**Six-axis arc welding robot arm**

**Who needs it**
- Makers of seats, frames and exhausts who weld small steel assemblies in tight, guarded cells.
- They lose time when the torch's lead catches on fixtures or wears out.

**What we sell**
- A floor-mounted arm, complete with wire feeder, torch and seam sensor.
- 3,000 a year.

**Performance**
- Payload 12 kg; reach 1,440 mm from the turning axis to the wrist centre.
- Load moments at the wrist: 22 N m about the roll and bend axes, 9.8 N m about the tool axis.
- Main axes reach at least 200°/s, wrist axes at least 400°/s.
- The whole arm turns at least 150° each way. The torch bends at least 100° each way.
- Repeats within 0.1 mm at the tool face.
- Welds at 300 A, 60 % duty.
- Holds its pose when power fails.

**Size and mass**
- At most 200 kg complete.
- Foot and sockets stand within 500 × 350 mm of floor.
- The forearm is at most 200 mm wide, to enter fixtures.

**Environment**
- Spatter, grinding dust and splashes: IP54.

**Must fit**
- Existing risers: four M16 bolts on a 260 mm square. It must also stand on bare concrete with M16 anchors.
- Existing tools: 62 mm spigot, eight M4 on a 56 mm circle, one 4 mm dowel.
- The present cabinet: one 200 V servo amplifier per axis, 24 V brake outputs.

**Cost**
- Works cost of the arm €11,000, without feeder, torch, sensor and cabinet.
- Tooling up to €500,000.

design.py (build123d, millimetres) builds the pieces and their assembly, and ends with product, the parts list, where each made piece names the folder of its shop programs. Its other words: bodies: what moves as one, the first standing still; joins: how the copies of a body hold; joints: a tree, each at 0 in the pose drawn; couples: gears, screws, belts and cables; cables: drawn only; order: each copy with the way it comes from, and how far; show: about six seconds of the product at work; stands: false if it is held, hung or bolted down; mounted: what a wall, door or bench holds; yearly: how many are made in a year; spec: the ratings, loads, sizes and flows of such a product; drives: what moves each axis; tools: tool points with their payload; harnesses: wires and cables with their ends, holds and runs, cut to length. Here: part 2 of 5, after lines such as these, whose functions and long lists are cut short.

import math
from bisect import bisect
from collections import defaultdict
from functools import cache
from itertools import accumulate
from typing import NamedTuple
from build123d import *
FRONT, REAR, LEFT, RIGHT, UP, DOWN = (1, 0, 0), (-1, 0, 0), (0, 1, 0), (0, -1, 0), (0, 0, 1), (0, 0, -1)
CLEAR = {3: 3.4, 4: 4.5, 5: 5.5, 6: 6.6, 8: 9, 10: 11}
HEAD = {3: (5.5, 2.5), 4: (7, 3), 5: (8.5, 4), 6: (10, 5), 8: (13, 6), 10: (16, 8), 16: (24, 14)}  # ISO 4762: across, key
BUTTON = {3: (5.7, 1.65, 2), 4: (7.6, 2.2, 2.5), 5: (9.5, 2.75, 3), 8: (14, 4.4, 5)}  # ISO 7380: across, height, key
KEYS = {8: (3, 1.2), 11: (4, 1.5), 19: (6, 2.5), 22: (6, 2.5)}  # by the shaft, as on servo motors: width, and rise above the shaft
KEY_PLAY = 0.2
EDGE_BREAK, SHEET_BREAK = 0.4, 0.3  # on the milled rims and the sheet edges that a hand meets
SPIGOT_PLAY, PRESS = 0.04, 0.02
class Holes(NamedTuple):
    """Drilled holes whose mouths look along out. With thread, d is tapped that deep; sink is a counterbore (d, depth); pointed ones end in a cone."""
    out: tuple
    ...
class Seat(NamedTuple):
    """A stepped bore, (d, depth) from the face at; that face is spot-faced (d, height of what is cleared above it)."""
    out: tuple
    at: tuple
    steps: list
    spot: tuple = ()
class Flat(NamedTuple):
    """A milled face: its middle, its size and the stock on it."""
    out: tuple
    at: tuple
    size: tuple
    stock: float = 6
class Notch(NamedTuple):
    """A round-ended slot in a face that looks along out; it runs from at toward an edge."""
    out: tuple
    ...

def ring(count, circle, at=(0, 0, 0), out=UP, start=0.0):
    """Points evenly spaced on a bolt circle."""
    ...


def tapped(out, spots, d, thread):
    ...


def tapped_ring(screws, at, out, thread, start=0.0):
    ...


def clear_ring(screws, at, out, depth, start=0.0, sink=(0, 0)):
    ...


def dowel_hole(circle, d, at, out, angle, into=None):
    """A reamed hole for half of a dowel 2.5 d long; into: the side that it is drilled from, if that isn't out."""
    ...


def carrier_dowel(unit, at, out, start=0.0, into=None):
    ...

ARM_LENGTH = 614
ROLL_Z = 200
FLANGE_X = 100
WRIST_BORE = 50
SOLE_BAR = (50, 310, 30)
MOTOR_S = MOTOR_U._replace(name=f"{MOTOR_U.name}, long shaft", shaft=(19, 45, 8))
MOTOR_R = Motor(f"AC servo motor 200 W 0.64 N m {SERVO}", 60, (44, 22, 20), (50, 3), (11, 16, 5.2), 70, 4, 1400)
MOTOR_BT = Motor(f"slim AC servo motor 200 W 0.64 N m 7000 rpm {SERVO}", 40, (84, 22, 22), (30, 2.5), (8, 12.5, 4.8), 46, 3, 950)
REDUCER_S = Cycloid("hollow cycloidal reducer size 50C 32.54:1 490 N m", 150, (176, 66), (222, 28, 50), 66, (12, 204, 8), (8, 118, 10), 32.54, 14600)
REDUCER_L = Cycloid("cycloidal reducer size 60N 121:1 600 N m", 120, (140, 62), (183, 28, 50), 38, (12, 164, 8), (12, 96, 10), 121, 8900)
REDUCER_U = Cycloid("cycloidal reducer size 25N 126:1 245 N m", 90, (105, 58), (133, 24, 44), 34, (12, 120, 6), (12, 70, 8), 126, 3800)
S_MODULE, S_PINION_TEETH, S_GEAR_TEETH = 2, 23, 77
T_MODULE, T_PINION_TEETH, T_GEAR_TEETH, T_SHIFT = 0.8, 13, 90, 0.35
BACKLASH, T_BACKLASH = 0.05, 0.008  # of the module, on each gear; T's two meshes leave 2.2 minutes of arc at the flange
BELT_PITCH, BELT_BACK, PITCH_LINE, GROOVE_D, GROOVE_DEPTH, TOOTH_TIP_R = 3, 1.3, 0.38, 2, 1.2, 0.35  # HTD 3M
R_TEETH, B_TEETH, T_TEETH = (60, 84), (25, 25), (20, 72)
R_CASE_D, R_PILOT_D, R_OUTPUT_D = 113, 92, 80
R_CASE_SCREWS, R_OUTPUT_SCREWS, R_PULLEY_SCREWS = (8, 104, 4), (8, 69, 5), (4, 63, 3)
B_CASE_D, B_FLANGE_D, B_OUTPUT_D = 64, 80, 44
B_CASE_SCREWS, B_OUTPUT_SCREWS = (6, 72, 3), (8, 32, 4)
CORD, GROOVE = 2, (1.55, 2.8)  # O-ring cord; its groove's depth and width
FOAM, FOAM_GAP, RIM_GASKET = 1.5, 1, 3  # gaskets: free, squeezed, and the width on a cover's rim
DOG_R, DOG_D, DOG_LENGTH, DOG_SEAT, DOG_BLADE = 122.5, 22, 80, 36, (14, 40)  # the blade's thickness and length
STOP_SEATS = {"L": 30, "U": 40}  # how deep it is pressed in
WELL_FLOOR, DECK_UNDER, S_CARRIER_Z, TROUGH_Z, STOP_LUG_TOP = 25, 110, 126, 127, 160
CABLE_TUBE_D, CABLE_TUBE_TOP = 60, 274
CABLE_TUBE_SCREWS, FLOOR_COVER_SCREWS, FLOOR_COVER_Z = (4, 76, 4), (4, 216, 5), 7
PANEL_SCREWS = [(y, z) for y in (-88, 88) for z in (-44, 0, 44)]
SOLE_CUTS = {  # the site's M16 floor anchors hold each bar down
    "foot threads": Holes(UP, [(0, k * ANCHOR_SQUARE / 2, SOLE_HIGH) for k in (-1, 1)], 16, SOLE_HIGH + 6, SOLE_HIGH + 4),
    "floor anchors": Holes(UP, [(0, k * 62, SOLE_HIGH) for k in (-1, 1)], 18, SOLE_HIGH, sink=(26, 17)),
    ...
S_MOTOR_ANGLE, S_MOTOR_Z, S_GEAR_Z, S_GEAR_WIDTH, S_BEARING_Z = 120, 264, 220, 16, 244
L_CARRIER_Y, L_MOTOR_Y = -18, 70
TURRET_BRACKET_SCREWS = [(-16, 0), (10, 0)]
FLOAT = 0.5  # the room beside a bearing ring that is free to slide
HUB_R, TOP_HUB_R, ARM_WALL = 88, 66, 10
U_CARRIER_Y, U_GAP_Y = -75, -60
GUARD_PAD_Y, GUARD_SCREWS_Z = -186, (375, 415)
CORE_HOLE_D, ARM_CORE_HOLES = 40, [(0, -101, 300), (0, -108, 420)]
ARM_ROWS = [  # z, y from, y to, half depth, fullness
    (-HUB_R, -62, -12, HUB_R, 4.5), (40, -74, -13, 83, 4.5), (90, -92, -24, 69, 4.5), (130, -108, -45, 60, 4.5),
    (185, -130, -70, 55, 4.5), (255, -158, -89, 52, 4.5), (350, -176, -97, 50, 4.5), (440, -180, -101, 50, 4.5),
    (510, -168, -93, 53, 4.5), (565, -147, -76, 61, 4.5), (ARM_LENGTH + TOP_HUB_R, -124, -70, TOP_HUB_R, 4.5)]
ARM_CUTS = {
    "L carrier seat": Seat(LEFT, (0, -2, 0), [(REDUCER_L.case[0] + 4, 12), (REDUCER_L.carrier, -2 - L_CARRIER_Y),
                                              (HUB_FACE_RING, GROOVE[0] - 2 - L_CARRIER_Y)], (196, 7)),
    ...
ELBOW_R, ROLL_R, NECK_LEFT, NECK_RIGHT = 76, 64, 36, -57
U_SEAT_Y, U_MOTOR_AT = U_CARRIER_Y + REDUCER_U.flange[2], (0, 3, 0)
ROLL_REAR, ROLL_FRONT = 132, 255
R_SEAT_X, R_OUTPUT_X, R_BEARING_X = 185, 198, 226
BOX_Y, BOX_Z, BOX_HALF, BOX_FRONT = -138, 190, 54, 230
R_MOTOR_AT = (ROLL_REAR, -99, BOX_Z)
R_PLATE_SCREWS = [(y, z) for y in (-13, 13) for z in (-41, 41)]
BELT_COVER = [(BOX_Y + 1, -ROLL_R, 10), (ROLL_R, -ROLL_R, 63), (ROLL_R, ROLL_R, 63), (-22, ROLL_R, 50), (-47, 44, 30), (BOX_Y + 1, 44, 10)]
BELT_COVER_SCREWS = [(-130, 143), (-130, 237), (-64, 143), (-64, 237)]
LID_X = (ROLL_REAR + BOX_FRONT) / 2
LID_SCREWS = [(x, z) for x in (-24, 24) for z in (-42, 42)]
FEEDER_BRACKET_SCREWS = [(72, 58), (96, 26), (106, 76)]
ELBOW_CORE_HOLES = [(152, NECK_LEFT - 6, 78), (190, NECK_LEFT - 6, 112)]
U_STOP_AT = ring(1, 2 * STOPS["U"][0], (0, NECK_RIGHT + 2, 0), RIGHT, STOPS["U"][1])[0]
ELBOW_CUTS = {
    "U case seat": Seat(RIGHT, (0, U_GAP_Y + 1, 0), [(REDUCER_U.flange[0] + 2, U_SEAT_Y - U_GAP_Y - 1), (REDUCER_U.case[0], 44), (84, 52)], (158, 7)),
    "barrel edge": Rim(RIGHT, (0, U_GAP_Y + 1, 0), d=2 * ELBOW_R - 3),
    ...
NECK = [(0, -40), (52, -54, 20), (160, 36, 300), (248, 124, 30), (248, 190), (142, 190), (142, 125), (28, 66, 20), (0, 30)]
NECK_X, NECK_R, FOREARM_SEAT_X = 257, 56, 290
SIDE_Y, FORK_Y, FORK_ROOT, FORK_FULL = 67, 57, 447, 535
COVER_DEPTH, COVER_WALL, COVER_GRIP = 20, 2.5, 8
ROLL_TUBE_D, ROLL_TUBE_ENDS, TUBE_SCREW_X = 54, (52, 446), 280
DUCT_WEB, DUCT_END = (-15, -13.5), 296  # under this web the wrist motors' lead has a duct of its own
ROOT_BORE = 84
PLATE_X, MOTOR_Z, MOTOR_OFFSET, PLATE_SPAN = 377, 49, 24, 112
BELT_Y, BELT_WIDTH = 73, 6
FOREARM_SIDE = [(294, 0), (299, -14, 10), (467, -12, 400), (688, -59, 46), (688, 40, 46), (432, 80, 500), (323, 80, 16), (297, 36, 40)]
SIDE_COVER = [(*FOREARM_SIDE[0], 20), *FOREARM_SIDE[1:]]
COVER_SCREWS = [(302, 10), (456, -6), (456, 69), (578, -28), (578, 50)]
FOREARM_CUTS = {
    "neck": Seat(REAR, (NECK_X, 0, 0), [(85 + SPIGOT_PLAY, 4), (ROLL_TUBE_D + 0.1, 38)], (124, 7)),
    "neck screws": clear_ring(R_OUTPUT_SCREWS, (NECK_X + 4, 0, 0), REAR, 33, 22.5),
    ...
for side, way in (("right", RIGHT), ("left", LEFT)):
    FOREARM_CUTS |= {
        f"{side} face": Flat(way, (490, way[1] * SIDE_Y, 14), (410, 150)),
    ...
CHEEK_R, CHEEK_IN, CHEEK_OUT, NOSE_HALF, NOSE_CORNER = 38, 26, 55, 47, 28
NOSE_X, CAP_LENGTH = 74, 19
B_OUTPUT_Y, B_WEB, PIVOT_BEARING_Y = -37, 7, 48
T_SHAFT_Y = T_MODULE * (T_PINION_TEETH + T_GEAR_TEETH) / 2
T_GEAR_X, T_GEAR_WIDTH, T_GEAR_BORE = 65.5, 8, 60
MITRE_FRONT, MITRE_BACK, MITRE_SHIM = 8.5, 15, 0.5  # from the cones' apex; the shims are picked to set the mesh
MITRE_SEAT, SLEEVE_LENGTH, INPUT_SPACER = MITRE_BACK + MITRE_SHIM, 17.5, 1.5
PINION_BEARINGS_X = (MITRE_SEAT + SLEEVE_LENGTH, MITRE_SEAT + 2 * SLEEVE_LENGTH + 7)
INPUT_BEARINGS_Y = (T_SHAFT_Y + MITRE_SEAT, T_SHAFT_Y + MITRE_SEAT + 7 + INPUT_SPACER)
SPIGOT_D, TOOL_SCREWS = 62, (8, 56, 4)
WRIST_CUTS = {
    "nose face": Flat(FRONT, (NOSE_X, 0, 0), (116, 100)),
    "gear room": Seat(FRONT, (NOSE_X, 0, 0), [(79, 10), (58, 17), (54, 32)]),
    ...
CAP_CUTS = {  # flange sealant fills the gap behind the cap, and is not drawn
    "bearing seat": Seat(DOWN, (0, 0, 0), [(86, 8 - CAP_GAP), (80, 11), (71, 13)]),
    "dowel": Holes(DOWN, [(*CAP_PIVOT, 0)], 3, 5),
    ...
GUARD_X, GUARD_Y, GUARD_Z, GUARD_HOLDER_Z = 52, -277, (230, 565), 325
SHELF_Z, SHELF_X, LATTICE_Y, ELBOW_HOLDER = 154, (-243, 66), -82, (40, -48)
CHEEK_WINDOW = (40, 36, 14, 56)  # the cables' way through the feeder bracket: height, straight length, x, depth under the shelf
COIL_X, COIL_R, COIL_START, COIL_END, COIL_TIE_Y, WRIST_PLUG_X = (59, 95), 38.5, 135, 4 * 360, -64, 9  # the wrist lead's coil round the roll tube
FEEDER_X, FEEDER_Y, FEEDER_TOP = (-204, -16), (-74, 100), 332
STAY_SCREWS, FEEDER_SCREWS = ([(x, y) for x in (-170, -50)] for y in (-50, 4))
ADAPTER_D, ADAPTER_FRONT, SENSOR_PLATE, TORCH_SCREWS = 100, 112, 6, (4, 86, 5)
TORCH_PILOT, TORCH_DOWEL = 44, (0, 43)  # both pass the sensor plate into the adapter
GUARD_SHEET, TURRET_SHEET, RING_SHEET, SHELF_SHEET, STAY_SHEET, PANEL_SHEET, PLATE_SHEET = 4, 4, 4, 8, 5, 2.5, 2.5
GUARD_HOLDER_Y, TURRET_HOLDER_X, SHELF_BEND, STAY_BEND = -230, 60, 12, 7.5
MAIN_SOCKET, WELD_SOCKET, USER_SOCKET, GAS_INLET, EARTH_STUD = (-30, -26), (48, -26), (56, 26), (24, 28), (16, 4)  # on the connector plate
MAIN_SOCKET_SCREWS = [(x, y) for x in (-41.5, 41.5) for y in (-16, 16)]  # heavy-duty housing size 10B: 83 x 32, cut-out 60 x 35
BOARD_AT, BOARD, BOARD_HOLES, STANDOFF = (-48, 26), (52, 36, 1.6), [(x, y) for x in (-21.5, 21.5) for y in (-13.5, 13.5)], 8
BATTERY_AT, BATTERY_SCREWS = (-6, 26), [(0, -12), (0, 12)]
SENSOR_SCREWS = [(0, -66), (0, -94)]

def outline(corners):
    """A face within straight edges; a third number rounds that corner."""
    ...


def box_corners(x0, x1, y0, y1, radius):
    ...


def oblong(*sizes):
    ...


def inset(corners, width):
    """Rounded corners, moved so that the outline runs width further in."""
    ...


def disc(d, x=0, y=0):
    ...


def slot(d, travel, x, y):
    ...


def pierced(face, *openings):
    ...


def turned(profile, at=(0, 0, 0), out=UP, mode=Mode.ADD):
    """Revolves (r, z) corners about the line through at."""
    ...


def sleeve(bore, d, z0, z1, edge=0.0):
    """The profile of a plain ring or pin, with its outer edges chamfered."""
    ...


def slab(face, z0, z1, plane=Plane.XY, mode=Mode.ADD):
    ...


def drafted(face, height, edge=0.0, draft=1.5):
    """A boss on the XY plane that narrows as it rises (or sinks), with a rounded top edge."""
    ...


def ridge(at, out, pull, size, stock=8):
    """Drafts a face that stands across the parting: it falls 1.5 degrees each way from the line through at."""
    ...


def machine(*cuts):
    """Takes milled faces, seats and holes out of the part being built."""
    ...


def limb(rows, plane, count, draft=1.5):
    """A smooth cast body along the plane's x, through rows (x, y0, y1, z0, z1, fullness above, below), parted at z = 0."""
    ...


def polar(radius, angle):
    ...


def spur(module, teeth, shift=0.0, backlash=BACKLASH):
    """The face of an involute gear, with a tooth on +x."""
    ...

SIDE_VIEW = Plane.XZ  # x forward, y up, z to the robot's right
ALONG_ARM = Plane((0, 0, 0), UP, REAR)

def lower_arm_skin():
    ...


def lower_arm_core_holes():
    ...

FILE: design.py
@cache
def lower_arm_rooms():
    """The arm's hollow, and the recess on each side of each hub."""
    prints = lower_arm_core_holes()
    rows = [(z, y0 + ARM_WALL, y1 - ARM_WALL, ARM_WALL - half, half - ARM_WALL, 4, 4) for z, y0, y1, half, _ in ARM_ROWS[2:-1]]
    with BuildPart() as hollow:
        add(limb([(58, -69, -26, -68, 68, 4, 4), *rows], ALONG_ARM, 20))
        for z, d in ((0, 152), (ARM_LENGTH, 118)):
            turned(sleeve(0, d, -170, 0), (0, 0, z), LEFT, Mode.SUBTRACT)
        add(prints)
    with BuildPart() as recesses:
        for z, unit, seat, well in ((0, REDUCER_L, L_CARRIER_Y, ARM_CUTS["L screw well"]), (ARM_LENGTH, REDUCER_U, U_CARRIER_Y, ARM_CUTS["U screw well"])):
            inner, outer = unit.carrier / 2 - 2, well.spot[0] / 2 + 4
            turned([(0, -2), (18, -2), (20, 2), (inner, 2), (inner, 6), (unit.case[0] / 2, 6), (unit.case[0] / 2, 52), (0, 52)], (0, seat, z), LEFT)
            ridge((0, seat + 50, z), LEFT, FRONT, 150)
            turned([(0, -2), (18, -2), (20, 2), (outer, 2, 4), (outer + 3, 72), (0, 72)], well.at, RIGHT)
            ridge((0, well.at[1] - 70, z), RIGHT, FRONT, 150)
    return hollow.part, *recesses.solids()


def make_lower_arm():
    skin, rooms = lower_arm_skin(), lower_arm_rooms()
    with BuildPart() as arm:
        add(skin)
        add(rooms, mode=Mode.SUBTRACT)
        machine(*ARM_CUTS.values())
    return arm.part


@cache
def elbow_housing_skin():
    with BuildPart() as skin:
        turned([(0, U_GAP_Y - 4), (ELBOW_R - 1.5, U_GAP_Y - 1), (ELBOW_R, 0), (ELBOW_R - 0.5, 14, 5), (0, 16)], (0, 0, 0), LEFT)
        add([SIDE_VIEW * drafted(outline(NECK), -NECK_RIGHT, 10), SIDE_VIEW * drafted(outline(NECK), -NECK_LEFT - 2, 10)])
        turned([(0, ROLL_REAR - 5), (ROLL_R + 1, ROLL_REAR - 5), (ROLL_R + 1, 220, 200), (ROLL_R - 2, ROLL_FRONT + 5), (0, ROLL_FRONT + 5)], (0, 0, ROLL_Z), FRONT)
        ridge((ROLL_REAR - 4, 0, ROLL_Z), REAR, RIGHT, 134)
        ridge((ROLL_FRONT + 4, 0, ROLL_Z), FRONT, RIGHT, 134)
        low, high = BOX_Z - BOX_HALF - 3, BOX_Z + BOX_HALF + 3
        box = outline([(ROLL_REAR - 5.5, low), (BOX_FRONT + 3, low, 26), (BOX_FRONT + 3, high, 26), (ROLL_REAR - 5.5, high)])
        add(SIDE_VIEW * drafted(box, 3 - BOX_Y, draft=1.2))  # roll motor box
        turned([(0, 3), (64, 3, 3), (65.5, 42), (0, 42)], U_MOTOR_AT, LEFT, Mode.SUBTRACT)
        turned([(0, -10), (10.8, -10), (9, STOP_SEATS["U"] - 3, 3), (0, STOP_SEATS["U"] - 3)], U_STOP_AT, LEFT, Mode.SUBTRACT)
    return skin.part


def elbow_core_holes():
    with BuildPart() as prints:
        for spot in ELBOW_CORE_HOLES:
            turned([(0, -12), (CORE_HOLE_D / 2, -12), (CORE_HOLE_D / 2, 7), (CORE_HOLE_D / 2 - 1, 40), (0, 40)], spot, LEFT)
    return prints.solids()


@cache
def elbow_housing_rooms():
    """The roll bore, the motor pocket, the elbow's bore and the hollow of the neck."""
    y, prints = R_MOTOR_AT[1], elbow_core_holes()
    with BuildPart() as roll:
        turned([(0, 88), (54, 88), (54, R_SEAT_X - 3), (43, R_SEAT_X - 3), (43, 204), (48.5, 204), (48.5, 292), (0, 292)], (0, 0, ROLL_Z), FRONT)
        ridge((90, 0, ROLL_Z), REAR, RIGHT, 120)
        ridge((290, 0, ROLL_Z), FRONT, RIGHT, 120)
    with BuildPart() as motor:
        slab(oblong(y - 26, y + 45, BOX_Z - 47, BOX_Z + 47, 4), ROLL_REAR + 16, BOX_FRONT - 12, Plane.YZ)
        turned(sleeve(0, 2 * ROLL_R - 1, 120, 260), (0, 0, ROLL_Z), FRONT, Mode.SUBTRACT)
        slab(oblong(y - 33, y + 33, BOX_Z - 35, BOX_Z + 35, 4), ROLL_REAR - 12, BOX_FRONT - 8, Plane.YZ)
        slab(oblong(LID_X - 32, LID_X + 32, BOX_Z - 33, BOX_Z + 33, 8), -y, 12 - BOX_Y, SIDE_VIEW)
    with BuildPart() as elbow:
        turned([(0, -95), (63.5, -95), (65, U_SEAT_Y - 3), (49.5, U_SEAT_Y - 3), (49.5, -18), (25, -18), (25, 0), (23, 60), (0, 60)], (0, 0, 0), LEFT)
    with BuildPart() as neck:
        slab(outline([(62, -32), (153, 43), (232, 122), (232, 150), (152, 150), (152, 119), (30, 56)]), -24, 47, SIDE_VIEW)
        fillet(neck.edges(), 6)
        turned(sleeve(0, 2 * ELBOW_R + 2, -60, 40), (0, 0, 0), LEFT, Mode.SUBTRACT)
        turned(sleeve(0, 2 * ROLL_R + 4, 120, 260), (0, 0, ROLL_Z), FRONT, Mode.SUBTRACT)
        turned([(0, 0), (25, 0), (23, STOP_SEATS["U"] + 10, 4), (0, STOP_SEATS["U"] + 10)], U_STOP_AT, LEFT, Mode.SUBTRACT)
        add(prints)
    return roll.part, motor.part, elbow.part, neck.part


def make_elbow_housing():
    skin, rooms = elbow_housing_skin(), elbow_housing_rooms()
    with BuildPart() as housing:
        add(skin)
        add(rooms, mode=Mode.SUBTRACT)
        machine(*ELBOW_CUTS.values())
    return housing.part


def fork_gap(grow, z):
    """The opening between the prongs, at height z."""
    half = FORK_Y + grow
    nose = Edge.make_ellipse(FORK_FULL - FORK_ROOT + grow, half, Plane((FORK_FULL, 0, z)), 90, 270)
    return Wire([nose, *Wire.make_polygon([(FORK_FULL, -half, z), (720, -half, z), (720, half, z), (FORK_FULL, half, z)], close=False).edges()])


@cache
def forearm_skin():
    wide, narrow = SIDE_Y + 4, SIDE_Y + 2
    with BuildPart() as skin:
        turned([(0, NECK_X - 5), (NECK_R + 3, NECK_X - 5), (NECK_R + 3, 268, 8), (NECK_R - 4, 284, 30), (49, 340, 300), (49, 446, 40), (47, 462), (0, 462)], (0, 0, 0), FRONT)
        ridge((NECK_X - 4, 0, 0), REAR, UP, 130)
        ridge((461, 0, 0), FRONT, UP, 130)
        slab(outline(FOREARM_SIDE), -80, 80, SIDE_VIEW)
        slab(outline([(-wide, 0), (-narrow, -90), (narrow, -90), (wide, 0), (narrow, 90), (-narrow, 90)]), 240, 700, Plane.YZ, Mode.INTERSECT)
        add(Solid.make_loft([fork_gap(2.4, -90), fork_gap(0, 0), fork_gap(2.4, 90)], ruled=True), mode=Mode.SUBTRACT)
    return skin.part


@cache
def forearm_room():
    with BuildPart() as room:
        turned([(0, 218), (24, 218), (24, FOREARM_SEAT_X + 2), (ROOT_BORE / 2, FOREARM_SEAT_X + 2), (ROOT_BORE / 2, 502), (0, 502)], (0, 0, 0), FRONT)
        ridge((220, 0, 0), REAR, UP, 60)
        ridge((500, 0, 0), FRONT, UP, 90)
        slab(oblong(PLATE_X - 48, PLATE_X + 48, -5, 72, 5), -SIDE_Y - 12, SIDE_Y + 12, SIDE_VIEW)
    return room.part


def make_forearm():
    skin, room = forearm_skin(), forearm_room()
    with BuildPart() as forearm:
        add(skin)
        add(room, mode=Mode.SUBTRACT)
        machine(*FOREARM_CUTS.values())
    return forearm.part


def nose_outline():
    """The wrist seen from the flange; its sides lean 1.2 degrees from the parting."""
    top = CHEEK_OUT - 1
    return outline([(-CHEEK_OUT, 0), (-top, -NOSE_HALF, NOSE_CORNER), (top, -NOSE_HALF, NOSE_CORNER), (CHEEK_OUT, 0), (top, NOSE_HALF, NOSE_CORNER), (-top, NOSE_HALF, NOSE_CORNER)])


@cache
def wrist_body_skin():
    side = [(-CHEEK_R, 0), (1 - CHEEK_R, -CHEEK_R, 35), (24, -CHEEK_R, 50), (56, -NOSE_HALF - 1), (NOSE_X + 2, -NOSE_HALF - 1), (NOSE_X + 3.5, 0)]
    gap = outline([(-60, -CHEEK_IN), (50, -CHEEK_IN, 14), (50, CHEEK_IN, 14), (-60, CHEEK_IN)])
    with BuildPart() as skin:
        slab(outline(side + [(x, -z, *r) for x, z, *r in side[-2:0:-1]]), -60, 60, SIDE_VIEW)
        slab(nose_outline(), -50, 90, Plane.YZ, Mode.INTERSECT)
        add([drafted(gap, h, draft=-1.5) for h in (-55, 55)], mode=Mode.SUBTRACT)
    return skin.part


def make_wrist_body():
    skin = wrist_body_skin()
    with BuildPart() as wrist:
        add(skin)
        machine(*WRIST_CUTS.values())
    return wrist.part


def make_sole_bar():
    with BuildPart() as bar:
        Box(*SOLE_BAR, align=(Align.CENTER, Align.CENTER, Align.MIN))
        machine(*SOLE_CUTS.values())
    return bar.part


def make_wrist_cap():
    with BuildPart() as cap:
        slab(nose_outline(), 0, CAP_LENGTH)
        machine(*CAP_CUTS.values())
    return cap.part


# ================================================================ die-cast covers
BELT_COVER_DEPTH = 24


def cover_parts(corners, screws, depth):
    """A cover's outer body, the room inside it, and the wells of its screws."""
    rim = outline(corners)
    body = drafted(rim, depth, 8, 3)
    room = drafted(Face(rim.outer_wire().offset_2d(-COVER_WALL)), depth - COVER_WALL, 8 - COVER_WALL, 3)
    outward = [Plane(Vector(p), rim.outer_wire().closest_points(Vector(p))[0] - Vector(p), UP) for p in screws]
    boss = drafted(slot(12, 10, 5, 0), depth, draft=-3)
    well = (Pos(0, 0, COVER_GRIP) * drafted(slot(8, 10, 5, 0), depth, draft=-3)).fuse(Solid.make_cone(2.25, 2.45, COVER_GRIP))
    return body, room.cut(*(plane * boss for plane in outward)), [plane * well for plane in outward]


def side_cover_parts(hand):
    return cover_parts([(x, hand * z, r) for x, z, r in SIDE_COVER], [(x, hand * z) for x, z in COVER_SCREWS], COVER_DEPTH)


def belt_cover_parts():
    body, room, wells = cover_parts([(y, -z, r) for y, z, r in BELT_COVER], [(y, ROLL_Z - z) for y, z in BELT_COVER_SCREWS], BELT_COVER_DEPTH)
    mouth = Solid.make_cone(ROLL_TUBE_D / 2 + 0.8, ROLL_TUBE_D / 2 + 1, COVER_WALL, Plane.XY.offset(BELT_COVER_DEPTH - COVER_WALL))
    return body, room, wells + [mouth]


def cover(body, room, wells):
    with BuildPart() as shell:
        add(body)
        add([room, *wells], mode=Mode.SUBTRACT)
    return shell.part


def make_right_cover():
    return cover(*side_cover_parts(1))


def make_left_cover():
    return cover(*side_cover_parts(-1))


def make_belt_cover():
    return cover(*belt_cover_parts())


# ================================================================ self-adhesive foam gaskets
class Gasket(NamedTuple):
    """A frame between two outlines. Its holes take the washers that set its squeeze."""
    outer: list
    inner: list
    holes: list = []
    hole_d: float = 0


def rim_gasket(corners):
    return Gasket(corners, inset(corners, RIM_GASKET))


PANEL_OUTLINE, LID_OUTLINE = box_corners(-97, 97, -60, 62, 8), box_corners(-47, 47, 2 - BOX_HALF, BOX_HALF - 2, 20)
SIDE_GASKET, BELT_COVER_GASKET = rim_gasket(SIDE_COVER), rim_gasket([(y, -z, r) for y, z, r in BELT_COVER])
PANEL_GASKET = Gasket(PANEL_OUTLINE, box_corners(-79, 79, -50, 54, 10), PANEL_SCREWS, 10)
LID_GASKET = Gasket(LID_OUTLINE, box_corners(-33, 33, -34, 34, 8), LID_SCREWS, 8)


def die_cut(gasket):
    with BuildPart() as frame:
        slab(pierced(outline(gasket.outer), outline(gasket.inner), *(disc(gasket.hole_d, *p) for p in gasket.holes)), 0, FOAM)
    return frame.part


def make_side_gasket():
    return die_cut(SIDE_GASKET)


def make_belt_cover_gasket():
    return die_cut(BELT_COVER_GASKET)


def make_panel_gasket():
    return die_cut(PANEL_GASKET)


def make_lid_gasket():
    return die_cut(LID_GASKET)


# ================================================================ sheet metal
class Sheet(NamedTuple):
    """A web on z = 0. Each flange (side, face) folds up from the web's +y or -y edge; its face is drawn in (x, height). radius: inside the bends."""
    thickness: float
    web: Face
    flanges: tuple = ()
    radius: float = 0


def bend_line(sheet, side, face):
    """Where a flange leaves the web: y, x from, x to."""
    root, box = face.edges().sort_by(Axis.Y)[0].bounding_box(), sheet.web.bounding_box()
    return round(box.max.Y if side > 0 else box.min.Y, 3), round(root.min.X, 3), round(root.max.X, 3)


def folded(sheet):
    t, r = sheet.thickness, sheet.radius
    with BuildPart() as piece:
        slab(sheet.web, 0, t)
        for side, face in sheet.flanges:
            y, x0, x1 = bend_line(sheet, side, face)
            edge = Plane.XZ.offset(-y) * outline([(x0, 0), (x1, 0), (x1, t), (x0, t)])
            revolve(edge, Axis((0, y, t + r), (side, 0, 0)), 90)
            slab(face, *sorted((-y - side * r, -y - side * (t + r))), Plane.XZ)
    return piece.part


def brushed_leg(face, thickness, bends):
    """A flat leg with its cut edges broken on both sides, except where it runs on into the bends (x from, x to, y from, y to)."""
    tabs = [outline([corner[:2] for corner in box_corners(*bend, 0)]) for bend in bends]
    leg = Solid.extrude(face.fuse(*tabs).faces()[0], (0, 0, thickness))
    leg = leg.chamfer(SHEET_BREAK, None, [edge for edge in leg.faces().filter_by(Axis.Z).edges() if not edge.is_closed])
    return leg.cut(*(Solid.extrude(tab, (0, 0, thickness)) for tab in tabs))


def brushed(sheet):
    """A folded piece with broken edges."""
    t, r, bends = sheet.thickness, sheet.radius, []
    with BuildPart() as piece:
        for side, face in sheet.flanges:
            y, x0, x1 = bend_line(sheet, side, face)
            edge = outline([(x0, 0), (x1, 0), (x1, t), (x0, t)])
            revolve(Plane.XZ.offset(-y) * edge.chamfer_2d(SHEET_BREAK, SHEET_BREAK, edge.vertices()), Axis((0, y, t + r), (side, 0, 0)), 90)
            add(Plane.XZ.offset(min(-y - side * r, -y - side * (t + r))) * brushed_leg(face, t, [(x0, x1, r, t + r)]))
            bends.append((x0, x1, y, y + side * t))
        add(brushed_leg(sheet.web, t, bends))
    return piece.part


def cable_guard_sheet():
    bend, (low, high) = 2 * GUARD_SHEET, GUARD_SCREWS_Z
    front = outline([(GUARD_Z[0], GUARD_Y + bend, 8), (GUARD_Z[1], GUARD_Y + bend), (GUARD_Z[1], -242, 8), (GUARD_Z[1] - 50, GUARD_PAD_Y - bend, 8), (GUARD_Z[0], GUARD_PAD_Y - bend, 8)])
    lip = outline([(GUARD_HOLDER_Z - 20, bend), (GUARD_Z[1], bend), (GUARD_Z[1], 24, 6), (GUARD_HOLDER_Z - 20, 24, 6)])
    foot = outline([(low - 20, bend), (high + 20, bend), (high + 20, GUARD_X + 16, 8), (low - 20, GUARD_X + 16, 8)])
    return Sheet(GUARD_SHEET, pierced(front, disc(CLEAR[6], GUARD_HOLDER_Z, GUARD_HOLDER_Y)),
                 ((-1, lip), (1, pierced(foot, *(disc(CLEAR[8], z, GUARD_X) for z in GUARD_SCREWS_Z)))), GUARD_SHEET)


def turret_bracket_sheet():
    return Sheet(TURRET_SHEET, pierced(oblong(-26, TURRET_HOLDER_X + 30, -16, 16, 5), *(disc(CLEAR[6], *p) for p in [*TURRET_BRACKET_SCREWS, (TURRET_HOLDER_X, 0)])))


def feeder_bracket_sheet():
    """Its one cheek carries the feeder."""
    bend, (x0, x1) = SHELF_SHEET + SHELF_BEND, SHELF_X
    y0, y1 = SHELF_BEND - NECK_LEFT, -FEEDER_Y[0]
    tip, tongue = COIL_X[1] + 5, -COIL_TIE_Y - 10
    front = [(x1, -20, 3), (36, -20, 6), (36, 38, 6), (x1, 38, 3), (x1, tongue, 4), (tip, tongue, 4), (tip, y1, 4)]
    ties = [(COIL_X[1] - 8, -COIL_TIE_Y)] + [(WRIST_PLUG_X + k * 12, y) for k in (-1, 1) for y in (-4, 28)]
    shelf = pierced(outline([(x0, y0, 6), (x1, y0), *front, (x0, y1, 6)]), *(disc(CLEAR[6], x, -y) for x, y in [*STAY_SCREWS, *FEEDER_SCREWS, ELBOW_HOLDER]),
                    *(disc(CLEAR[6], *p) for p in ties))
    cheek = outline([(-200, bend), (x1, bend), (x1, 28, 12), (122, 60, 10), (122, 100, 10), (108, 142, 10), (80, 142, 10), (54, 100, 30), (-24, 100, 30), (-200, 50, 8)])
    cheek = pierced(cheek, slot(*CHEEK_WINDOW), *(disc(CLEAR[8], x, SHELF_Z - z) for x, z in FEEDER_BRACKET_SCREWS))
    return Sheet(SHELF_SHEET, shelf, ((-1, cheek),), SHELF_BEND)


def feeder_stay_sheet():
    bend, x0 = STAY_SHEET + STAY_BEND, SHELF_X[0]
    foot = pierced(outline([(x0, 38, 6), (-40, 38, 6), (-40, -LATTICE_Y - bend), (x0, -LATTICE_Y - bend)]), *(disc(CLEAR[6], x, -y) for x, y in STAY_SCREWS))
    lattice = pierced(outline([(x0, bend), (-40, bend), (-40, 23, 8), (-126, 135, 8), (-276, 141, 8), (x0, 25, 8)]),
                      outline([(-212, 26, 5), (-112, 26, 5), (-138, 120, 5), (-196, 122, 5)]),
                      outline([(-97, 26, 4), (-60, 26, 4), (-116, 97, 3)]), outline([(-227, 45, 3), (-212, 123, 4), (-252, 124, 4)]))
    return Sheet(STAY_SHEET, foot, ((1, lattice),), STAY_BEND)


def connector_plate_sheet():
    x, y = MAIN_SOCKET
    return Sheet(PANEL_SHEET, pierced(
        outline(PANEL_OUTLINE), oblong(x - 30, x + 30, y - 17.5, y + 17.5, 2), disc(30.4, *WELD_SOCKET), disc(20.4, *USER_SOCKET), disc(17, *GAS_INLET), disc(4, *EARTH_STUD),
        *(disc(CLEAR[5], *p) for p in PANEL_SCREWS), *(disc(CLEAR[4], x + u, y + v) for u, v in MAIN_SOCKET_SCREWS),
        *(disc(4.2, BOARD_AT[0] + u, BOARD_AT[1] + v) for u, v in BOARD_HOLES), *(disc(CLEAR[3], BATTERY_AT[0] + u, BATTERY_AT[1] + v) for u, v in BATTERY_SCREWS)))


def floor_cover_sheet():  # the middle hole drains what falls down the cable tube
    count, circle, screw = FLOOR_COVER_SCREWS
    return Sheet(PLATE_SHEET, pierced(disc(circle + 16), disc(5), *(disc(CLEAR[screw], *p[:2]) for p in ring(count, circle, start=45))))


def box_lid_sheet():
    return Sheet(PLATE_SHEET, pierced(outline(LID_OUTLINE), *(disc(CLEAR[4], *p) for p in LID_SCREWS)))


def motor_openings(motor, x):
    return [disc(motor.pilot[0] + 0.3, x), *(disc(CLEAR[motor.screw], *p[:2]) for p in ring(4, motor.circle, (x, 0, 0), start=45))]


def roll_motor_plate_sheet():  # the slots tension the belt
    quarter = [(33, 29, 3), (20, 47, 3)]
    half = quarter + [(-x, y, r) for x, y, r in quarter[::-1]]
    return Sheet(PLATE_SHEET, pierced(outline(half + [(x, -y, r) for x, y, r in half[::-1]]), *motor_openings(MOTOR_R, 0), *(slot(CLEAR[4], 4, *p) for p in R_PLATE_SCREWS)))


def wrist_motor_plate_sheet():  # the slots tension the belt
    quarter = [(63, 6, 3), (46, 21, 3)]
    half = quarter + [(-x, y, r) for x, y, r in quarter[::-1]]
    return Sheet(PLATE_SHEET, pierced(outline(half + [(x, -y, r) for x, y, r in half[::-1]]), *motor_openings(MOTOR_BT, -MOTOR_OFFSET),
                                      *(slot(CLEAR[4], 4, k * PLATE_SPAN / 2, 0) for k in (-1, 1))))


def pressure_ring_sheet(unit):
    """Spreads the carrier screws' preload over the aluminium hub."""
    count, circle, screw = unit.carrier_screws
    width = HEAD[screw][0] + 4
    return Sheet(RING_SHEET, pierced(disc(circle + width), disc(circle - width), *(disc(CLEAR[screw], *p[:2]) for p in ring(count, circle))))


SENSOR_PLATE_CUTS = {"pilot bore": Seat(UP, (0, 0, SENSOR_PLATE), [(TORCH_PILOT, SENSOR_PLATE + 0.5)]), "dowel hole": Holes(UP, [(*TORCH_DOWEL, SENSOR_PLATE)], 4, SENSOR_PLATE)}


def sensor_plate_sheet():
    plate = (disc(ADAPTER_D) + oblong(-21, 21, -108, 0, 5)).faces()[0]
    return Sheet(SENSOR_PLATE, pierced(plate, disc(TORCH_PILOT - 2), *(disc(CLEAR[5], *p[:2]) for p in ring(*TORCH_SCREWS[:2], start=45) + SENSOR_SCREWS)))


def make_cable_guard():
    return brushed(cable_guard_sheet())


def make_turret_bracket():
    return folded(turret_bracket_sheet())


def make_feeder_bracket():
    return brushed(feeder_bracket_sheet())


def make_feeder_stay():
    return folded(feeder_stay_sheet())


def make_connector_plate():
    return folded(connector_plate_sheet())


def make_floor_cover():
    return folded(floor_cover_sheet())


def make_box_lid():
    return folded(box_lid_sheet())


def make_roll_motor_plate():
    return folded(roll_motor_plate_sheet())


def make_wrist_motor_plate():
    return folded(wrist_motor_plate_sheet())


def make_l_pressure_ring():
    return folded(pressure_ring_sheet(REDUCER_L))


def make_u_pressure_ring():
    return folded(pressure_ring_sheet(REDUCER_U))


def make_sensor_plate():
    blank = folded(sensor_plate_sheet())
    with BuildPart() as plate:
        add(blank)
        machine(*SENSOR_PLATE_CUTS.values())
    return plate.part


# ================================================================ turned pieces
class Round(NamedTuple):
    """A turned piece from z = start upward; outside and bore are steps (d, up to z). Ends and shoulders are chamfered by edge."""
    start: float
    outside: list
    bore: list = []
    edge: float = 0.5


def contour(piece, inside=False):
    """The (r, z) corners of a turned piece's outside or bore, from below upward."""
    steps, sign, c = piece.bore if inside else piece.outside, -1 if inside else 1, piece.edge
    if not steps:
        return [(0, piece.start), (0, piece.outside[-1][1])]
    points, z0 = [], piece.start
    for k, (d, z1) in enumerate(steps):
        r = d / 2
        below, above = (not 0 <= j < len(steps) or sign * (d - steps[j][0]) >= 5 * c for j in (k - 1, k + 1))
        points += ([(r - sign * c, z0), (r, z0 + c)] if below else [(r, z0)]) + ([(r, z1 - c), (r - sign * c, z1)] if above else [(r, z1)])
        z0 = z1
    return points


def lathe(piece):
    turned(contour(piece) + contour(piece, inside=True)[::-1])


def pulley_d(teeth):
    return round(teeth * BELT_PITCH / math.pi - 2 * PITCH_LINE, 2)


def pulley_blank(teeth, width, bore):
    return Round(0, [(round(pulley_d(teeth) + 4), 1), (pulley_d(teeth), width + 1.7), (bore + 2.4, width + 2.2)], [(bore, width + 2.2)], 0.2)

def groove_form(teeth):
    """The radii on which the centres of a groove and of its rounded tips lie, and the angle between them."""
    groove, tip = pulley_d(teeth) / 2 - GROOVE_DEPTH + GROOVE_D / 2, pulley_d(teeth) / 2 - TOOTH_TIP_R
    return groove, tip, math.acos((groove ** 2 + tip ** 2 - (GROOVE_D / 2 + TOOTH_TIP_R) ** 2) / (2 * groove * tip))


def pulley_face(teeth):
    (groove, tip, spread), rim, step, edges = groove_form(teeth), pulley_d(teeth) / 2, 2 * math.pi / teeth, []
    for middle in (k * step for k in range(teeth)):
        flanks = []
        for side in (-1, 1):
            centre, crest = (Vector(polar(r, middle + side * spread)) for r in (tip, rim))
            flank = centre + (Vector(polar(groove, middle)) - centre).normalized() * TOOTH_TIP_R
            edges.append(Edge.make_three_point_arc(flank, centre + (flank + crest - 2 * centre).normalized() * TOOTH_TIP_R, crest))
            flanks.append(flank)
        edges.append(Edge.make_three_point_arc(flanks[0], polar(rim - GROOVE_DEPTH, middle), flanks[1]))
        edges.append(Edge.make_three_point_arc(*(polar(rim, middle + a) for a in (spread, step / 2, step - spread))))
    return Face(Wire(edges))


def key_seat(z, toward, length):
    """For the key whose middle is at z on an 8 mm shaft."""
    width, rise = KEYS[8]
    return Notch(FRONT, (4.2, 0, z - toward[2] * (KEY_LENGTH - width) / 2), toward, length, width - rise + 0.2, width)


R_BELT_WIDTH, KEY_LENGTH = 9, 6
CABLE_TUBE = Round(-5, [(88, 0), (CABLE_TUBE_D - SPIGOT_PLAY, CABLE_TUBE_TOP - DECK_UNDER)], [(46, CABLE_TUBE_TOP - DECK_UNDER)], 1.5)
CABLE_TUBE_HOLES = clear_ring(CABLE_TUBE_SCREWS, (0, 0, CABLE_TUBE.start), DOWN, 5, 45)
STOP_DOG = Round(0, [(DOG_D + 2 * PRESS, DOG_LENGTH)], edge=1)
DOG_FLATS = [Flat(out, (0, out[1] * DOG_BLADE[0] / 2, DOG_BLADE[1] / 2 - 1), (DOG_D + 2, DOG_BLADE[1] + 2), 4.5) for out in (LEFT, RIGHT)]
S_PINION = Round(0, [(S_MODULE * (S_PINION_TEETH + 2), S_GEAR_WIDTH + 4), (36, 38)], [(MOTOR_S.shaft[0], 38)])
ROLL_SHAFT = Round(R_OUTPUT_X - 3, [(90, R_BEARING_X), (85 + PRESS / 2, NECK_X + 4)], [(R_OUTPUT_D, R_OUTPUT_X), (ROLL_TUBE_D + 2, NECK_X + 4)])  # 85 k5
ROLL_SHAFT_HOLES = clear_ring(R_OUTPUT_SCREWS, (0, 0, NECK_X + 4), UP, NECK_X + 4 - R_OUTPUT_X, 22.5)
ROLL_SHAFT_DOWELS = [dowel_hole(R_OUTPUT_SCREWS[1], 4, (0, 0, z), out, 0) for z, out in ((R_OUTPUT_X, DOWN), (NECK_X + 4, UP))]
R_PULLEY_X = ROLL_REAR - 5
R_MOTOR_PULLEY = pulley_blank(R_TEETH[0], R_BELT_WIDTH, MOTOR_R.shaft[0])
ROLL_PULLEY = Round(-2, [(round(pulley_d(R_TEETH[1]) + 4), 1), (pulley_d(R_TEETH[1]), R_BELT_WIDTH + 1.7)], [(70, 0), (ROLL_TUBE_D + 2, R_BELT_WIDTH + 1.7)], 0.2)
ROLL_PULLEY_HOLES = clear_ring(R_PULLEY_SCREWS, (0, 0, R_BELT_WIDTH + 1.7), UP, R_BELT_WIDTH + 1.7)
B_PULLEY, MOTOR_PULLEY, T_PULLEY = (pulley_blank(teeth, BELT_WIDTH, 8) for teeth in (B_TEETH[0], *T_TEETH))
PULLEY_LENGTH, R_PULLEY_LENGTH = B_PULLEY.bore[0][1], R_MOTOR_PULLEY.bore[0][1]
CARTRIDGE = Round(PIVOT_BEARING_Y, [(39.98, CHEEK_OUT + FLOAT), (44, FORK_Y), (B_CASE_D - SPIGOT_PLAY, SIDE_Y), (B_FLANGE_D, SIDE_Y + 5)],  # 40 g6
                  [(35, CHEEK_OUT), (22, INPUT_BEARINGS_Y[0] + 7), (19, INPUT_BEARINGS_Y[1]), (22, SIDE_Y + 5)], 0.3)
CARTRIDGE_HOLES = clear_ring(B_CASE_SCREWS, (0, 0, SIDE_Y + 5), UP, 5, 30, (6, 3))
SHAFT_SEAT_D, HUB_SEAT_D = 8.009, 7.99  # 8 m5 and 8 g6
T_PULLEY_SEAT = INPUT_BEARINGS_Y[1] + 7 - T_SHAFT_Y
MITRE_KEY, PULLEY_KEY = (MITRE_FRONT + MITRE_BACK) / 2, T_PULLEY_SEAT + PULLEY_LENGTH - KEY_LENGTH / 2 - KEY_PLAY
# On both shafts an end screw draws hubs, shims and inner rings into one tight stack.
INPUT_SHAFT = Round(MITRE_FRONT - 1.5, [(11, MITRE_FRONT), (SHAFT_SEAT_D, T_PULLEY_SEAT), (HUB_SEAT_D, T_PULLEY_SEAT + PULLEY_LENGTH - 0.5)], edge=0.3)
INPUT_SHAFT_CUTS = {"mitre key seat": key_seat(MITRE_KEY, UP, KEY_LENGTH - KEYS[8][0]), "pulley key seat": key_seat(PULLEY_KEY, UP, KEY_LENGTH),
                    "end thread": tapped(UP, [(0, 0, INPUT_SHAFT.outside[-1][1])], 3, 8)}
PINION_SHAFT = Round(MITRE_FRONT + 0.3, [(HUB_SEAT_D, PINION_BEARINGS_X[0] - 2), (SHAFT_SEAT_D, PINION_BEARINGS_X[1] + 7),
                                         (T_MODULE * (T_PINION_TEETH + 2 + 2 * T_SHIFT), T_GEAR_X + T_GEAR_WIDTH - 0.3)], edge=0.3)
PINION_SHAFT_CUTS = {"mitre key seat": key_seat(MITRE_KEY, DOWN, KEY_LENGTH), "end thread": tapped(DOWN, [(0, 0, PINION_SHAFT.start)], 3, 8)}
SPACER = Round(0, [(21.96, SLEEVE_LENGTH)], [(18, SLEEVE_LENGTH)], 0.3)
THRUST_SLEEVE = Round(0, [(11, SLEEVE_LENGTH)], [(8.1, SLEEVE_LENGTH)], 0.2)
T_GEAR = Round(0, [(T_MODULE * (T_GEAR_TEETH + 2 - 2 * T_SHIFT), T_GEAR_WIDTH)], [(T_GEAR_BORE, T_GEAR_WIDTH)], 0.3)
RING_STANDOUT = 0.3  # the T bearing's inner ring overhangs its seat, so that the gear and its shim clamp it to the collar
TOOL_FLANGE = Round(56, [(53, T_GEAR_X - 1), (T_GEAR_BORE + 0.08, NOSE_X + RING_STANDOUT), (70, NOSE_X + 8), (74, NOSE_X + 10.5), (65, FLANGE_X - 6),
                         (SPIGOT_D - SPIGOT_PLAY, FLANGE_X)], [(WRIST_BORE, FLANGE_X)], 0.3)
TOOL_FLANGE_HOLES = (tapped_ring(TOOL_SCREWS, (0, 0, FLANGE_X), UP, 8, 22.5), Holes(UP, [(TOOL_SCREWS[1] / 2, 0, FLANGE_X)], 4, 6))
# The adapter insulates the torch from the arm: no screw or dowel reaches from the flange's side to the torch's
ADAPTER = Round(FLANGE_X - 3, [(ADAPTER_D, ADAPTER_FRONT)], [(SPIGOT_D, FLANGE_X), (TORCH_PILOT, ADAPTER_FRONT)])
ADAPTER_CUTS = {
    "flange screws": clear_ring(TOOL_SCREWS, (0, 0, ADAPTER_FRONT), UP, 12, 22.5, (8, 7)),
    "torch screws": Holes(UP, ring(*TORCH_SCREWS[:2], (0, 0, ADAPTER_FRONT), start=45), 5, 19, 17),
    "flange dowel": Holes(UP, [(TOOL_SCREWS[1] / 2, 0, ADAPTER_FRONT)], 4, 12),
    "torch dowel": Holes(UP, [(*TORCH_DOWEL, ADAPTER_FRONT)], 4, 9),
    "zero mark": Notch(UP, (ADAPTER_D / 2 - 2, 0, ADAPTER_FRONT), FRONT, 6, 15.5),
}


def drilled(piece, *cuts):
    with BuildPart() as part:
        lathe(piece)
        machine(*cuts)
    return part.part


def teeth_on(module, teeth, z0, z1, shift=0.0, backlash=BACKLASH):
    slab(pierced(disc(module * (teeth + 6)), spur(module, teeth, shift, backlash)), z0, z1, mode=Mode.SUBTRACT)


def key_slot(shaft, play=0.0):
    half, top = KEYS[shaft][0] / 2, shaft / 2 + KEYS[shaft][1] + play
    return outline([(0, -half), (top, -half), (top, half), (0, half)])


def keyway(blank):
    bore, length = blank.bore[0]
    slab(key_slot(bore, KEY_PLAY), blank.start, length, mode=Mode.SUBTRACT)


def pulley(blank, teeth, holes=None):
    """A timing pulley, screwed to a flange by its holes, or else keyed."""
    with BuildPart() as wheel:
        lathe(blank)
        slab(pierced(disc(pulley_d(teeth) + 2), pulley_face(teeth)), 1, 12, mode=Mode.SUBTRACT)
        if holes:
            machine(holes)
        else:
            keyway(blank)
    return wheel.part


def make_cable_tube():
    return drilled(CABLE_TUBE, CABLE_TUBE_HOLES)


def make_stop_dog():
    return drilled(STOP_DOG, *DOG_FLATS)


def make_s_pinion():
    with BuildPart() as pinion:
        lathe(S_PINION)
        teeth_on(S_MODULE, S_PINION_TEETH, 0, S_PINION.outside[0][1])
        keyway(S_PINION)
    return pinion.part


def make_roll_shaft():
    return drilled(ROLL_SHAFT, ROLL_SHAFT_HOLES, *ROLL_SHAFT_DOWELS)


def make_roll_motor_pulley():
    return pulley(R_MOTOR_PULLEY, R_TEETH[0])


def make_roll_pulley():
    return pulley(ROLL_PULLEY, R_TEETH[1], ROLL_PULLEY_HOLES)


def make_motor_pulley():
    return pulley(MOTOR_PULLEY, T_TEETH[0])


@cache
def make_b_pulley():
    return pulley(B_PULLEY, B_TEETH[0])


def make_t_pulley():
    return pulley(T_PULLEY, T_TEETH[1])


def make_cartridge():
    return drilled(CARTRIDGE, CARTRIDGE_HOLES)


def make_input_shaft():
    return drilled(INPUT_SHAFT, *INPUT_SHAFT_CUTS.values())


def make_pinion_shaft():
    with BuildPart() as shaft:
        lathe(PINION_SHAFT)
        teeth_on(T_MODULE, T_PINION_TEETH, *(z for _, z in PINION_SHAFT.outside[-2:]), T_SHIFT, T_BACKLASH)
        machine(*PINION_SHAFT_CUTS.values())
    return shaft.part


def make_bearing_spacer():
    return drilled(SPACER)


def make_thrust_sleeve():
    return drilled(THRUST_SLEEVE)


def make_t_gear():
    with BuildPart() as gear:
        lathe(T_GEAR)
        teeth_on(T_MODULE, T_GEAR_TEETH, 0, T_GEAR_WIDTH, -T_SHIFT, T_BACKLASH)
    return gear.part


def make_tool_flange():
    return drilled(TOOL_FLANGE, *TOOL_FLANGE_HOLES)


def make_torch_adapter():
    return drilled(ADAPTER, *ADAPTER_CUTS.values())


# ================================================================ the roll tube and its rubber ends
DUCT_CUT = Flat(DOWN, ((DUCT_END + ROLL_TUBE_ENDS[1]) / 2 + 1, 0, DUCT_WEB[0]), (ROLL_TUBE_ENDS[1] - DUCT_END + 2, 48), 12.5)
TUBE_SCREW_HOLE = Holes(UP, [(TUBE_SCREW_X, 0, ROLL_TUBE_D / 2)], 3, 3)
LEAD_D, DUCT_WAY = 9, (0, -20)
COLLAR_R, COLLAR_CHEEK_R, COLLAR_FLOOR, COLLAR_SKIRT = ROLL_TUBE_D / 2 + 2, 48, 4, 11


def segment(d, y, side, corner):
    """What lies of a disc on one side of a chord."""
    face = pierced(disc(d), outline([(-d, y), (d, y), (d, -side * d), (-d, -side * d)]))
    return face.fillet_2d(corner, [v for v in face.vertices() if abs(v.Y - y) < 1e-6]) if corner else face


def roll_tube_section():
    return pierced(disc(ROLL_TUBE_D), segment(WRIST_BORE, DUCT_WEB[1], 1, 1), segment(WRIST_BORE, DUCT_WEB[0], -1, 0.6))


def make_roll_tube():
    with BuildPart() as tube:
        slab(roll_tube_section(), *ROLL_TUBE_ENDS, Plane.YZ)
        machine(DUCT_CUT, TUBE_SCREW_HOLE)
    return tube.part


def make_roll_collar():
    """Covers the tube's rear edge and shuts the duct round the lead. The coil runs up its eccentric skirt to the tie bridge, and its cheek keeps the coil on."""
    bridge, rise = Rot(0, 0, -90 - COIL_START), COIL_R - LEAD_D / 2 - COLLAR_R
    notch, tie_slot = bridge * pierced(oblong(14, 60, -6.5, 50, 4), disc(2 * COLLAR_R + 1)), bridge * oblong(COLLAR_R + 0.5, COLLAR_R + 2.5, -3, 3, 0.5)
    with BuildPart() as collar:
        turned([(0, -COLLAR_FLOOR), (COLLAR_CHEEK_R, -COLLAR_FLOOR, 1.5), (COLLAR_CHEEK_R, 0), (0, 0)])
        slab(notch, -COLLAR_FLOOR, 0, mode=Mode.SUBTRACT)
        slab(bridge * pierced(disc(2 * COLLAR_R + rise, rise / 2), disc(ROLL_TUBE_D)), 0, COLLAR_SKIRT)
        for opening in (tie_slot, segment(WRIST_BORE - 1, DUCT_WEB[1] + 0.5, 1, 2), disc(LEAD_D, *DUCT_WAY)):
            slab(opening, -COLLAR_FLOOR, COLLAR_SKIRT, mode=Mode.SUBTRACT)
    return collar.part


def make_root_grommet():
    """Shuts the forearm round the tube, and its lip covers the tube's front edge."""
    with BuildPart() as grommet:
        turned([(0, -14), (ROOT_BORE / 2 - 0.5, -14), (ROOT_BORE / 2 + 1, -12.5), (ROOT_BORE / 2 + 1, 0), (ROLL_TUBE_D / 2, 3), (0, 3)])
        slab(segment(ROLL_TUBE_D - 1.4, DUCT_WEB[0] + 0.7, 1, 0), -14, 0, mode=Mode.SUBTRACT)
        slab(segment(WRIST_BORE - 1, DUCT_WEB[1] + 0.5, 1, 2), 0, 3, mode=Mode.SUBTRACT)
    return grommet.part


# ================================================================ circuit board
def make_battery_board():
    length, width, thickness = BOARD
    with BuildPart() as board:
        slab(pierced(oblong(-length / 2, length / 2, -width / 2, width / 2, 2), *(disc(3.2, *p) for p in BOARD_HOLES)), 0, thickness)
    return board.part


# ================================================================ bought pieces
def plain(*profiles):
    with BuildPart() as part:
        for profile in profiles:
            turned(profile)
    return part.part


def hexagon(across):
    return outline([p[:2] for p in ring(6, across / math.cos(math.pi / 6))])


@cache
def make_cap_screw(d, length):
    (head, key), tip = HEAD[d], min(0.12 * d, 0.6)
    with BuildPart() as screw:
        turned([(0, -length), (d / 2 - tip, -length), (d / 2, tip - length), (d / 2, 0), (head / 2, 0), (head / 2, 0.9 * d), (0.45 * head, d), (0, d)])
        slab(hexagon(key), 0.45 * d, d, mode=Mode.SUBTRACT)
    return screw.part


@cache
def make_button_screw(d, length):
    (head, high, key), tip = BUTTON[d], min(0.12 * d, 0.6)
    with BuildPart() as screw:
        turned([(0, -length), (d / 2 - tip, -length), (d / 2, tip - length), (d / 2, 0), (head / 2, 0), (head / 2, 0.45 * high, 0.5 * high), (0.7 * key, high), (0, high)])
        slab(hexagon(key), 0.35 * high, high, mode=Mode.SUBTRACT)
    return screw.part


@cache
def make_diamond_pin(d, shank, head):
    """Its round shank, below z = 0, is pressed in. The head bears on two lands toward +y and -y only, and leaves room along x."""
    r, land, waist = d / 2, d / 8, 0.45 * d
    with BuildPart() as pin:
        lathe(Round(-shank, [(d + PRESS, -0.5), (0.7 * d, 0.5), (d - 0.01, head)], edge=d / 10))  # shank, grinding relief, head
        slab(pierced(disc(2 * d), outline([(waist, 0), (land, r), (-land, r), (-waist, 0), (-land, -r), (land, -r)])), 0, head, mode=Mode.SUBTRACT)
    return pin.part


@cache
def make_key():
    width, rise = KEYS[8]
    with BuildPart() as key:
        slab(slot(width, KEY_LENGTH - width, 0, 0), rise - width, rise)
    return key.part


@cache
def make_set_screw(d, length, point=0.12):
    with BuildPart() as screw:
        turned([(0, -length), ((0.5 - point) * d, -length), (d / 2, point * d - length), (d / 2, 0), (0, 0)])
        slab(hexagon(d / 2), -0.5 * d, 0, mode=Mode.SUBTRACT)
    return screw.part


@cache
def make_bearing_ring(bore, d, width, outer):
    """The inner ring carries the rolling elements as a ridge that runs in the outer one."""
    r, ridge = bore / 2 + 0.16 * (d - bore) + 0.03 * outer, 0.12 * (d - bore)
    race = [(r, 0), (r, 0.2 * width), (r + ridge, width / 2), (r, 0.8 * width), (r, width)]
    seat = (d if outer else bore) / 2
    return plain(race + [(seat, width), (seat, 0)])


@cache
def make_lip_seal(shaft, d, width):
    r, rim, back, wall = shaft / 2, d / 2 + 0.1, 0.3 * width, min(1.5, (d - shaft) / 6)
    return plain([(r + 0.4, 0), (rim, 0), (rim, width), (rim - wall, width), (rim - wall, back), (r + 1.3 * wall, back), (r + wall, 0.9 * width), (r - 0.15, 0.9 * width), (r - 0.15, 0.6 * width)])


@cache
def make_o_ring(bore):
    """Lies in a spigot's groove, inside a bore of that size."""
    with BuildPart() as o_ring:
        Torus(bore / 2 - GROOVE[0] + CORD / 2, CORD / 2)
    return o_ring.part


@cache
def make_face_ring(recess):
    """Lies on the floor of a recess of that size, against its wall."""
    with BuildPart() as o_ring, Locations((0, 0, CORD / 2 - GROOVE[0])):
        Torus((recess - CORD) / 2, CORD / 2)
    return o_ring.part


def make_v_ring():
    r = ROLL_TUBE_D / 2 - 0.3
    return plain([(r, 7), (r, 2.5), (r + 1.5, 2.5), (r + 5, -0.3), (r + 5.6, 0.5), (r + 2.6, 3.4), (r + 5.3, 3.4), (r + 4, 7)])


@cache
def make_nut(d, across, height, collar=0.0):
    with BuildPart() as nut:
        slab(pierced(hexagon(across), disc(d)), 0, height)
        if collar:
            turned(sleeve(d, across - 0.4, height, collar))
    return nut.part


def o_ring_groove(d, z):
    turned(sleeve(d - 2 * GROOVE[0], d + 1, z - GROOVE[1] / 2, z + GROOVE[1] / 2), mode=Mode.SUBTRACT)


def is_large(motor):
    return motor.square >= 100


def octagon(across, corner):
    a, b = across / 2, across / 2 - corner
    return outline([(a, -b), (a, b), (b, a), (-b, a), (-a, b), (-a, -b), (-b, -a), (b, -a)])


def motor_holes(motor):
    """The small motors are ordered with tapped flanges."""
    screws = (4, motor.circle, motor.screw)
    return clear_ring(screws, (0, 0, -12), DOWN, 12, 45) if is_large(motor) else tapped_ring(screws, (0, 0, 0), UP, 7, 45)


def shaft_hole(motor):
    d = min(KEYS[motor.shaft[0]][0], 5)
    return tapped(UP, [(0, 0, motor.shaft[1])], d, 2 * d + 2)


def motor_sockets(motor):
    """The mouths of the power socket and of the encoder socket."""
    winding, brake, encoder = accumulate(motor.lengths)
    if is_large(motor):
        return (motor.square / 2 + 14, 0, 17 - winding), (motor.square / 2 + 2, 0, -brake - 12)
    return (motor.square / 2, -6.5, 7 - encoder), (motor.square / 2, 6.5, 7 - encoder)


def rotor_profile(motor, gap):
    (d, end, shoulder), winding = motor.shaft, motor.lengths[0]
    r, core, tail = d / 2 - 0.005 + gap, 0.24 * motor.square + gap, -winding - motor.lengths[1] - 6 - gap
    return [(0, tail), (r, tail), (r, 6 - winding - gap), (core, 6 - winding - gap), (core, gap - 14), (r + 2, gap - 14), (r + 2, shoulder), (r, shoulder),
            (r, end - 0.4), (r - 0.4, end), (0, end)]


@cache
def make_stator(motor):
    with BuildPart() as stator:
        slab(octagon(motor.square, 0.1 * motor.square if is_large(motor) else 3), -12, 0)
        slab(octagon(motor.square, (0.28 if is_large(motor) else 0.15) * motor.square), -motor.lengths[0], -12)
        turned(sleeve(0, motor.pilot[0] - SPIGOT_PLAY, -1, motor.pilot[1], 0.4))
        if is_large(motor):
            o_ring_groove(motor.pilot[0], motor.pilot[1] / 2)
            turned([(0, -16), (12, -16), (12, -10), (9, -10), (9, 0), (0, 0)], motor_sockets(motor)[0], FRONT)
        turned(rotor_profile(motor, 0.04), mode=Mode.SUBTRACT)
        machine(motor_holes(motor))
    return stator.part


@cache
def make_brake(motor):
    winding, brake, _ = accumulate(motor.lengths)
    with BuildPart() as housing:
        turned(sleeve(motor.shaft[0] + 0.1, motor.square - 1, -brake, -winding, 1))
    return housing.part


@cache
def make_encoder(motor):
    _, brake, end = accumulate(motor.lengths)
    with BuildPart() as encoder:
        if is_large(motor):
            turned([(0, -end), (0.38 * motor.square, -end, 9), (0.41 * motor.square, -brake), (0, -brake)])
            turned(sleeve(0, 14, -20, 0), motor_sockets(motor)[1], FRONT)
        else:
            slab(octagon(motor.square, 0.15 * motor.square), -end, -brake)
        turned(sleeve(0, motor.shaft[0] + 0.1, -brake - 7, -brake), mode=Mode.SUBTRACT)
    return encoder.part


@cache
def make_rotor(motor):
    d, length, shoulder = motor.shaft
    margin = 2 if is_large(motor) else 0.5
    with BuildPart() as rotor:
        turned(rotor_profile(motor, 0))
        slab(key_slot(d), shoulder + margin, length - margin)
        machine(shaft_hole(motor))
    return rotor.part


def carrier_profile(unit, gap):
    """The carrier's rim, with its two angular-contact bearings and the lobed discs between them."""
    r, length = (unit.carrier - SPIGOT_PLAY) / 2 + gap, unit.case[1]
    return [(r, 6), (r, 12), (r + 3, 16), (r + 3, length - 16), (r, length - 12), (r, length)]


def case_holes(unit):
    return clear_ring(unit.case_screws, (0, 0, unit.flange[1]), DOWN, unit.flange[2] - unit.flange[1])


def carrier_holes(unit):
    return tapped_ring(unit.carrier_screws, (0, 0, 0), DOWN, 2 * unit.carrier_screws[2])


def make_cycloid_case(unit):
    (d, length), (flange, z0, z1) = unit.case, unit.flange
    r = (d - SPIGOT_PLAY) / 2
    with BuildPart() as case:
        turned(carrier_profile(unit, 0.04) + [(r - 1, length), (r, length - 1), (r, z1), (flange / 2, z1), (flange / 2, z0), (r, z0), (r, 6)])
        o_ring_groove(d, z1 + 4)
        machine(case_holes(unit))
    return case.part


def make_cycloid_carrier(unit):
    r, length = (unit.carrier - SPIGOT_PLAY) / 2, unit.case[1]
    bore = [(unit.bore / 2, 0)] if unit is REDUCER_S else [(unit.bore / 2, 34), (10, 34), (10, 0)]
    with BuildPart() as carrier:
        turned([(r - 0.5, 0), (r, 0.5), *carrier_profile(unit, 0)[1:], (unit.bore / 2, length), *bore])
        machine(carrier_holes(unit), carrier_dowel(unit, (0, 0, 0), UP, into=DOWN))
    return carrier.part


def make_input_gear(unit, motor, face):
    """Keyed on the motor's shaft, in the motor's frame; face is the distance to the carrier's face."""
    d, length, _ = motor.shaft
    with BuildPart() as gear:
        turned([(d / 2, 8), (unit.bore / 2 - 1, 8), (unit.bore / 2 - 1, length + 6), (8, length + 6), (8, face - 18), (0, face - 18), (0, length), (d / 2, length)])
        slab(spur(1.25, 13), face - 18, face - 6)
        slab(key_slot(d, KEY_PLAY), 8, length, mode=Mode.SUBTRACT)
        slab(disc(CLEAR[5]), length, face, mode=Mode.SUBTRACT)
    return gear.part


def make_centre_gear():
    gear_z, bearing_z = S_GEAR_Z - S_CARRIER_Z, S_BEARING_Z - S_CARRIER_Z
    with BuildPart() as gear:
        slab(pierced(spur(S_MODULE, S_GEAR_TEETH), disc(70)), gear_z, gear_z + S_GEAR_WIDTH)
        lathe(Round(40, [(REDUCER_S.bore - 0.08, REDUCER_S.case[1] + 0.1), (75, bearing_z), (70, bearing_z + 10)], [(CABLE_TUBE_D + 2, bearing_z + 10)], 0.3))
    return gear.part


R_CASE_X = R_SEAT_X - 43
R_CASE_HOLES = clear_ring(R_CASE_SCREWS, (0, 0, R_CASE_X), DOWN, R_SEAT_X - R_CASE_X, 22.5)
R_OUTPUT_HOLES = tapped_ring(R_OUTPUT_SCREWS, (0, 0, R_OUTPUT_X), UP, 10, 22.5)
R_INPUT_HOLES = tapped_ring(R_PULLEY_SCREWS, (0, 0, R_PULLEY_X), DOWN, 7)
B_LENGTH = SIDE_Y + B_OUTPUT_Y
B_CASE_HOLES = clear_ring(B_CASE_SCREWS, (0, 0, B_LENGTH + 5), UP, 5, 30, (6, 3))
B_OUTPUT_HOLES = tapped_ring(B_OUTPUT_SCREWS, (0, 0, 0), DOWN, 6.5)
B_PULLEY_SEAT = B_LENGTH + 5
B_INPUT_HOLE = tapped(UP, [(0, 0, B_PULLEY_SEAT + PULLEY_LENGTH - 0.5)], 3, 8)
